**Background**

Vacuum users put a centring ring between each pair of ISO-K flanges. Just ahead of a pump or valve they also want to stop the dust that the gas carries. We need an ISO-K 63 centring ring with a built-in fine filter, so that no separate filter housing is needed. We expect to sell 1,500 a year.

**Goals**

- Centre the two flanges within 0.5 mm of each other and seal the joint, with a leak rate below 1e-8 mbar l/s.
- Keep back particles over 5 µm, with no way round the filter.
- Leave an opening at least 55 mm across, and pass 20 m³/h of air at a pressure drop of 0.2 bar.
- Let the user change a clogged filter with a simple hand tool and use the ring again.
- Weigh no more than 140 g, because the ring often hangs on a vertical flange until the second flange is offered up.
- Cost no more than €60 to make.

**Constraints**

- Flanges: ISO 1609, DN 63, 95 mm across, each with a recess 70 mm in diameter and 4.5 mm deep. With the joint closed their faces stand 3.9 mm apart, metal to metal.
- Four claw clamps grip the flange rims. They clear anything up to 96 mm across.
- Pressure: from 1e-8 mbar up to 1.5 bar absolute, where the line's relief valve opens. A blocked filter may see vacuum on one side and 1.5 bar on the other, in either direction.
- Normal flow is one way; the user chooses which way round the ring goes in.
- Temperature: -20 to 150 °C, including baking.
- Gas: air and nitrogen. Nothing inside may shed particles, give off vapour or trap gas.

**Design reasoning**

**What a blocked filter does**

The joint itself is familiar. The filter sets the loads. With vacuum on one side and 1.5 bar on the other, a blocked disc over a 62 mm bore carries 0.15 MPa × π × 62²/4 = 453 N. In reverse the pressure can also creep under the disc's rim. Over the full 64.2 mm of the disc that makes 486 N, and whatever holds the filter in must take it.

The height is tight as well. The two recesses and the gap between the flanges give 4.5 + 3.9 + 4.5 = 12.9 mm, and filter and retainer must fit inside the spigots. I make the lower spigot 2.05 mm high and the upper one 4.05 mm, which leaves 0.45 mm under the upper recess's floor. The ring is then 10 mm high.

**A disc that carries itself**

My first thought is a thin filter on a strong grid. But even a solid 0.5 mm plate, simply supported over 62 mm, would see 1.24 × 0.15 × 31²/0.5² = 715 MPa, and holes make it worse. So the filter carries itself. I buy a sintered five-layer 316L mesh laminate, 1.7 mm thick, with 4 µm pores. The same formula gives 62 MPa on its full section, which I estimate as about 100 MPa in the metal between the pores, against a yield of about 170, or about 130 at 150 °C. A 1 mm disc would see 179 MPa on its full section and fail.

The disc lies on a 1.6 mm thick shoulder, fine face up, toward the dusty gas. The flow presses its rim onto the shoulder, harder as it clogs. The lap is 1.1 mm with the disc centred and about 0.65 mm with the disc hard over and the tolerances at their worst. The rim is fused and pressed flat, so there is no gasket to shed or to bake.

The fine face still needs a cover against the retainer and the user's tool. A grid of 0.5 mm 304 sheet does that. Its 1.4 mm square holes at a pitch of 2 mm leave 0.6 mm bars and about 45% of the whole disc open.

**Holding the pack without play**

Welding the disc in would mean a new ring for each clogged filter. A threaded retainer traps gas in its thread, and stainless threads gall when washed dry. A flat circlip in a square groove is cheap, but disc, grid and groove can scatter by nearly 0.2 mm together. That much play opens a path for dust round a 4 µm filter.

I choose an open ring of 3 mm round spring wire in a groove whose upper flank slopes at 30° to the face. As the wire springs outward, the flank drives it down onto the grid. It has 0.45 mm to go before it meets the groove's root, and 0.45 × tan 30° is about 0.25 mm of take-up. I estimate its push on the pack at 85 to 130 N, and at least 60 N on the thinnest pack.

In reverse flow the wire is a wedge between grid and flank. It locks once friction passes tan 15° = 0.27, which dry stainless should give. Oiled, it could slip out at an estimated 530 N on the thickest pack. That is little above 486 N, and on a thinner pack the wire presses less and starts to slide sooner. The ring must be assembled dry, but pump oil can still reach it, so a flatter flank has to be worked out before release.

The wire is coiled to a 66 mm centre line and sits at 63.5 mm, standing 1 mm into the groove. To pass the 64.5 mm bore it closes to 61.5 mm. A 15° gap then leaves 2 mm between its ends. Pinching it that far strains it by 2 × 1.5 × 14.1/(3π × 32²) = 0.44%, or about 840 MPa, which hard-drawn spring wire bears. The mouth is 66 mm and the free wire 69 mm outside, so it needs a tapered sleeve or a pinch to start. A 20° taper does the rest.

Two opposite notches, 3.5 mm wide, let a pick get behind the wire. One wire end runs 4° past the middle of a notch, so the pick has something to pull. The notches and the wire's gap also vent the groove.

**Where the squeezed rubber goes**

With a 3.9 mm stop, a stock 3.53 mm cord would not touch both flanges and a 6.99 mm one would be squeezed by 44%. The 5.33 mm size is right. I take a 72.39 mm bore and stretch it by 2.6% onto a hollow rim with a root of 74.3 mm. It thins slightly and is squeezed by 26%. FKM takes the bake; nitrile would harden. The one ring seals against both flanges, so no metal joint lies in the leak path.

The claws pull at the flange rims, well outside the 75.5 mm web. I want metal there too, so an outer ring of the same 3.9 mm thickness surrounds the rubber. It also backs the rubber when the line is over atmospheric pressure.

Its room needs care. The cord's section is 21.8 mm². With the outer ring at its turned 93.5 mm, the space between web and vee is only 20.3 mm², so the rubber would hold the flanges apart. At 95 mm there is 23.2 mm², or 94% fill. A closed ring of that size would have lips at 84.5 mm round an O-ring of 84.9 mm, and could drop off in handling. So I split it. It is turned small enough to grip, stands about 94 mm across on the free O-ring, and opens when the joint closes. A vee 2 mm deep holds the cord and takes the spread rubber.

In 6061-T6 the outer ring weighs 12 g. Steel would add 23 g and take the product from 122 g to 145 g, over the limit.

**Making 1,500 a year**

At this volume and a €60 cost I want no moulds or press tools of our own. The O-ring is a stock size and the filter is cut from stock laminate.

The inner ring is turned from 304 hollow bar; solid bar would turn up to 240 g more into chips for a 55 g part. Bore, seat, groove and upper spigot are cut in one chucking, then the lower side in soft jaws. The groove's floor is over 2 mm wide, so a 2 mm insert enters. The notches are milled, and the ring is tumbled and passivated. The outer ring is turned from aluminium tube, split with a cutter that passes the 7 mm gap, and tumbled. The grid is turret punched, brushed free of burrs and electropolished; it needs levelling after punching. The wire is coiled, its ends are chamfered, and it is passivated. Fitting bends it further the way it was coiled, so I leave the coiling stresses in.

Assembly starts with washed, dry metal and the shoulder down: filter, grid, then wire, one end just past a notch. The O-ring is rolled on without twist, and the outer ring is spread and let close round it.

**Check against the brief**

- Flange fit: met. Spigots are 69.7 to 69.8 mm and clear both recess floors; web and outer ring are 3.9 mm.
- Centring within 0.5 mm: about 0.33 mm at worst in 70.0 mm recesses. Any oversize of the recesses adds to that, and both at 70.17 mm use up the limit. Not shown until their tolerance is checked.
- Under 96 mm across: about 95 mm by volume when closed. To be tested hot, because the rubber may fill its room at 150 °C.
- Opening of 55 mm: met, 60.5 mm inside the wire, the narrowest place.
- 5 µm: the medium keeps 4 µm. The bare metal lap stays open: its shoulder is held only to 0.03 mm. Either the wire's push must be shown to close that, or the shoulder must be made flatter. The whole ring also needs a bubble-point test.
- 20 m³/h at 0.2 bar: to be tested.
- Blocked filter, both ways: the disc holds by estimate and needs a proof test. The wire's hold in reverse is open until the flank is settled, and is to be tested, dry and with a trace of oil.
- Leak rate, 1e-8 mbar, and no shedding, vapour or trapped gas: to be tested with helium, by pump-down and by a particle count.
- -20 to 150 °C: the materials suit it; the cold seal is to be tested.
- Filter change: the wire comes out with a pick, at an estimated 50 to 80 N. That is a firm pull, to be tested. Refitting takes a pinch or the tapered sleeve, which isn't in the model yet and must be designed.
- Mass of 140 g: met, 122 g.
- €60: not costed. Stock seal and laminate, hollow bar and the lack of moulds serve it.

The wall is 0.65 mm thick where a notch passes behind the upper spigot, and it thins to nothing where the notch breaks out through the lead-in chamfer. It carries no seal, but a dropped ring could dent there, and the thin edge needs careful deburring. To keep the edge whole, the 1.5 mm lead-in must come down below 0.65 mm.

design.py (build123d, millimetres) builds the pieces and their assembly, and ends with product, the parts list, where each made piece names the folder of its shop programs. Its other words: joins: how the copies of a body hold; order: each copy with the way it comes from, and how far; yearly: how many are made in a year; spec: the ratings, loads, sizes and flows of such a product; tolerances: datums, sizes and fits that matter, by piece.

FILE: design.py
"""ISO-K 63 centering ring with a fine filter."""
from math import cos, hypot, pi, radians, tan

from build123d import *


# Inner ring
SPIGOT_D = 69.8  # enters the 70 x 4.5 recess of an ISO 1609 DN 63 flange
WEB_T = 3.9  # ISO 1609: the metal stop between the flanges
WEB_D = 75.5
LOWER_SPIGOT_H = 2.05  # ISO 1609
UPPER_SPIGOT_H = 4.05  # taller than the standard's, but clear of the recess's floor
LEAD_IN = 1.5  # chamfer round the upper spigot
EDGE = 0.3  # broken edges of the lower spigot
CLEAR_D = 62
BORE_D = 64.5
BAND = 0.1  # the spigots may be so much under their size, the counterbore so much over
MOUTH_D, ENTRY = 66, 20  # taper, degrees a side: takes the pinched snap ring and closes it to the bore
SHOULDER_T = 1.6
SEAT_D = 74.3  # root of the O-ring's seat
SEAT_R = 2.7
WEDGE = 30  # the groove's upper flank, to the face: drives the wire onto the discs and locks it there
TAKE_UP = 0.25  # the wire can slide so much further down that flank onto thin discs
NOTCH_D, NOTCH_CIRCLE = 3.5, 65  # two notches let a pick behind the wire
NOTCH_DEPTH = 5.5

# O-ring
O_RING_BORE, CORD = 72.39, 5.33  # AS568-336, stretched 2.6% onto its seat; the user's flanges squeeze it 26%, to WEB_T

# Outer ring
OUTER_D, OUTER_BORE = 93.5, 83  # as turned: the O-ring springs it about 0.5 open, so that it grips
OUTER_EDGE = 0.4
OUTER_GAP = 7  # the split lets the ring open to about 95 across when the rubber is squeezed
VEE_W, VEE_ANGLE = 3.3, 60  # its lips hold the O-ring, its depth takes the squeezed rubber
VEE_FLOOR = 1  # flat left by the grooving tool

# Filter pack: the disc's own backing weaves carry the pressure; the grid covers its fine face and takes the wire
FILTER_D, FILTER_T = 64.2, 1.7  # stock five-layer laminate: 62 MPa over the clear bore at 1.5 bar
GRID_D, GRID_T = FILTER_D, 0.5
HOLE, PITCH = 1.4, 2
HOLE_R = 0.2
RIM = 0.6  # least metal outside the last holes: the wire bears on it

# Snap ring
WIRE = 3
SNAP_D = 63.5  # centre line as fitted: the wire stands 1 into its groove
SNAP_FREE_D = 66  # the same before fitting
SNAP_GAP = 15  # degrees: wide enough to leave 2 between the ends as the ring passes the bore
SNAP_LAP = 4  # degrees by which one end runs past the middle of a notch, so that a pick bears on it
SNAP_END = 0.3  # chamfer

# Pressure: vacuum on one side of a blocked filter, the line's highest pressure on the other
OVER_BAR = 0.5  # over the atmosphere, inside the line
BLOCKED_N = round((1 + OVER_BAR) / 10 * pi * CLEAR_D**2 / 4)

# How the pieces are turned about the axis
NOTCH_AT, GRID_AT, OUTER_GAP_AT = 15, -22, 201
SNAP_GAP_AT = NOTCH_AT + 180 + SNAP_LAP + SNAP_GAP / 2

WEB_TOP = LOWER_SPIGOT_H + WEB_T
MID_Z = LOWER_SPIGOT_H + WEB_T / 2
HEIGHT = WEB_TOP + UPPER_SPIGOT_H
ENTRY_H = (MOUTH_D - BORE_D) / 2 / tan(radians(ENTRY))
VEE_D = OUTER_BORE + (VEE_W - VEE_FLOOR) / tan(radians(VEE_ANGLE / 2))
GRID_Z = SHOULDER_T + FILTER_T
SNAP_Z = GRID_Z + GRID_T + WIRE / 2

# The snap ring's groove: the wire bears on the flank and stays clear of the root and the lower wall
SLOPE = tan(radians(WEDGE))
GROOVE_D = round(SNAP_D + WIRE + 2 * TAKE_UP / SLOPE, 1)
GROOVE_BOTTOM = GRID_Z + GRID_T - TAKE_UP
GROOVE_TOP = SNAP_Z + WIRE / 2 / cos(radians(WEDGE)) - (BORE_D - SNAP_D) / 2 * SLOPE
FLANK_FOOT = GROOVE_TOP - (GROOVE_D - BORE_D) / 2 * SLOPE


def grid_cells():
    """Column and row of each hole that lies whole inside the rim."""
    span = range(-int(GRID_D / 2 / PITCH), int(GRID_D / 2 / PITCH) + 1)
    corner = HOLE / 2 - HOLE_R
    return [(i, j) for j in span for i in span
            if hypot(abs(i) * PITCH + corner, abs(j) * PITCH + corner) + HOLE_R <= GRID_D / 2 - RIM]


def make_inner_ring():
    clear, bore, root, spigot, web = CLEAR_D / 2, BORE_D / 2, GROOVE_D / 2, SPIGOT_D / 2, WEB_D / 2
    with BuildPart() as ring:
        with BuildSketch(Plane.XZ) as section:
            Polygon((clear, 0), (spigot, 0), (spigot, LOWER_SPIGOT_H), (web, LOWER_SPIGOT_H),
                    (web, WEB_TOP), (spigot, WEB_TOP), (spigot, HEIGHT - LEAD_IN),
                    (spigot - LEAD_IN, HEIGHT), (MOUTH_D / 2, HEIGHT), (bore, HEIGHT - ENTRY_H),
                    (bore, SHOULDER_T), (clear, SHOULDER_T), align=None)
            chamfer(section.vertices().group_by(Axis.Y)[0], EDGE)
            with Locations((SEAT_D / 2 + SEAT_R, MID_Z)):
                Circle(SEAT_R, mode=Mode.SUBTRACT)
            Polygon((bore, GROOVE_BOTTOM), (root, GROOVE_BOTTOM), (root, FLANK_FOOT), (bore, GROOVE_TOP),
                    align=None, mode=Mode.SUBTRACT)
        revolve(axis=Axis.Z)
        with BuildSketch(Plane.XY.offset(HEIGHT)):
            with PolarLocations(NOTCH_CIRCLE / 2, 2):
                Circle(NOTCH_D / 2)
        extrude(amount=-NOTCH_DEPTH, mode=Mode.SUBTRACT)
    return ring.part


def make_outer_ring():
    bore, rim, face, lip = OUTER_BORE / 2, OUTER_D / 2, WEB_T / 2, VEE_W / 2
    root, floor = VEE_D / 2, VEE_FLOOR / 2
    with BuildPart() as ring:
        with BuildSketch(Plane.XZ) as section:
            Polygon((bore, -face), (rim, -face), (rim, face), (bore, face),
                    (bore, lip), (root, floor), (root, -floor), (bore, -lip), align=None)
            chamfer(section.vertices().group_by(Axis.X)[-1], OUTER_EDGE)
        revolve(axis=Axis.Z)
        with Locations((rim, 0)):
            Box(rim, OUTER_GAP, WEB_T, mode=Mode.SUBTRACT)
    return ring.part


def make_support_grid():
    with BuildSketch() as hole:
        RectangleRounded(HOLE, HOLE, HOLE_R)
    holes = [Pos(i * PITCH, j * PITCH) * hole.wire() for i, j in grid_cells()]
    with BuildPart() as grid:
        extrude(Face(Wire.make_circle(GRID_D / 2), holes), amount=GRID_T, clean=False)
    return grid.part


def make_snap_ring():
    with BuildPart() as ring:
        with BuildSketch(Plane.XZ.rotated((0, 0, SNAP_GAP / 2))):
            with Locations((SNAP_D / 2, 0)):
                Circle(WIRE / 2)
        revolve(axis=Axis.Z, revolution_arc=360 - SNAP_GAP)
        chamfer([end.edge() for end in ring.faces().filter_by(GeomType.PLANE)], SNAP_END)
    return ring.part


def make_filter_disc():
    with BuildPart() as disc:  # fine face up, porous inside its solid rim; the pores are not drawn
        with BuildSketch():
            Circle(FILTER_D / 2)
        extrude(amount=FILTER_T)
    return disc.part


def make_o_ring():
    with BuildPart() as ring:  # as stretched, but with its free cord, which really thins by 0.06
        Torus((SEAT_D + CORD) / 2, CORD / 2)
    return ring.part


if __name__ == "__main__":
    assembly = Compound(children=[
        Location((0, 0, 0), NOTCH_AT) * make_inner_ring(),  # Inner ring-1
        Location((0, 0, SHOULDER_T)) * make_filter_disc(),  # Filter disc-1
        Location((0, 0, GRID_Z), GRID_AT) * make_support_grid(),  # Support grid-1
        Location((0, 0, SNAP_Z), SNAP_GAP_AT) * make_snap_ring(),  # Snap ring-1
        Location((0, 0, MID_Z)) * make_o_ring(),  # O-ring-1
        Location((0, 0, MID_Z), OUTER_GAP_AT) * make_outer_ring(),  # Outer ring-1
    ])

FROM_ABOVE = {"from": [0, 0, 1], "travel": 2 * HEIGHT}
IN_VACUUM = ["Inner ring-1", "Filter disc-1", "Support grid-1", "Snap ring-1", "O-ring-1"]
product = {
    "name": "ISO-K 63 centering ring with fine filter",
    "yearly": 1500,
    "pieces": {
        "Inner ring": {"folder": "inner_ring", "material": "stainless steel 304", "finish": "stainless steel"},
        "Outer ring": {"folder": "outer_ring", "material": "aluminium 6061-T6", "finish": "aluminium"},
        "Support grid": {"folder": "support_grid", "material": "stainless steel 304", "finish": "stainless steel"},
        "Snap ring": {"folder": "snap_ring", "material": "stainless spring steel 301", "finish": "stainless steel"},
        # Its rim shuts the weave at the edge and lies metal to metal on the shoulder, where the flow presses it
        "Filter disc": {"bought": f"sintered five-layer 316L wire mesh filter disc {FILTER_D} -0.1 x {FILTER_T} +-0.05, "
                                  "porous, 4 micron, rim fused and pressed flat",
                        "material": "stainless steel 316L", "finish": "dark grey sintered steel", "grams": 28},
        "O-ring": {"bought": f"ORING {O_RING_BORE}x{CORD}", "material": "rubber FKM", "finish": "black rubber", "grams": 10},
    },
    "joins": [["Snap ring-1", "Inner ring-1", "snap"]],
    "order": [
        {"put": ["Inner ring-1"]},
        {"put": ["Filter disc-1"], **FROM_ABOVE},
        {"put": ["Support grid-1"], **FROM_ABOVE},
        {"put": ["Snap ring-1"], **FROM_ABOVE},  # closed by a tapered sleeve, or pinched, on its way in
        {"put": ["O-ring-1"], **FROM_ABOVE},  # stretched over the web's edge
        {"put": ["Outer ring-1"], **FROM_ABOVE},  # spread at its split and let close on the O-ring
    ],
    "tolerances": {
        "Inner ring": {"general": "ISO 2768-mK",
                       "datums": [[0, (SPIGOT_D + WEB_D) / 4, WEB_TOP], [0, SPIGOT_D / 2, WEB_TOP + 1]],
                       "features": [{"at": [0, SPIGOT_D / 2, WEB_TOP + 1], "size": [-BAND, 0]},
                                    {"at": [0, SPIGOT_D / 2, LOWER_SPIGOT_H / 2], "size": [-BAND, 0], "position": 0.05},
                                    {"at": [0, (SPIGOT_D + WEB_D) / 4, LOWER_SPIGOT_H], "place": 0.05},
                                    {"at": [0, (CLEAR_D + BORE_D) / 4, SHOULDER_T], "place": 0.03, "ra": 0.8},
                                    {"at": [0, BORE_D / 2, GRID_Z - FILTER_T / 2], "size": [0, BAND]},
                                    {"at": [0, BORE_D / 2, (GROOVE_TOP + HEIGHT - ENTRY_H) / 2], "size": [0, BAND]},
                                    {"at": [0, GROOVE_D / 2, SNAP_Z], "size": [-0.05, 0.05]},
                                    # The flank, cut by the same insert, is held as closely and gauged over a ball
                                    {"at": [0, (BORE_D + GROOVE_D) / 4, GROOVE_BOTTOM], "place": 0.05}]},
        "Outer ring": {"general": "ISO 2768-mK",
                       "datums": [[0, (OUTER_BORE + OUTER_D) / 4, WEB_T / 2]],
                       "features": [{"at": [0, (OUTER_BORE + OUTER_D) / 4, -WEB_T / 2], "place": 0.05},
                                    {"at": [0, OUTER_BORE / 2, (VEE_W + WEB_T) / 4], "size": [-0.1, 0.1]}]},
    },
    "spec": {
        "size": [OUTER_D, OUTER_D, HEIGHT],
        "mates": [["Inner ring-1", "ISO63 ring"]],
        "vacuum": ["Inner ring-1"], "wetted": IN_VACUUM, "meets": ["air", "N2"],
        "mbar": 1e-8, "bake_c": 150, "range_c": [-20, 150], "celsius": [-20, 150], "grams": 122,
        "bar": OVER_BAR,
        "loads": [{"on": "Filter disc-1", "newtons": BLOCKED_N, "way": [0, 0, way]} for way in (1, -1)],
        # The dusty gas enters on the grid's side
        "flows": [{"of": "air", "bar": 0.2, "in": [0, 0, HEIGHT - 1], "out": [0, 0, SHOULDER_T / 2]}],
    },
}
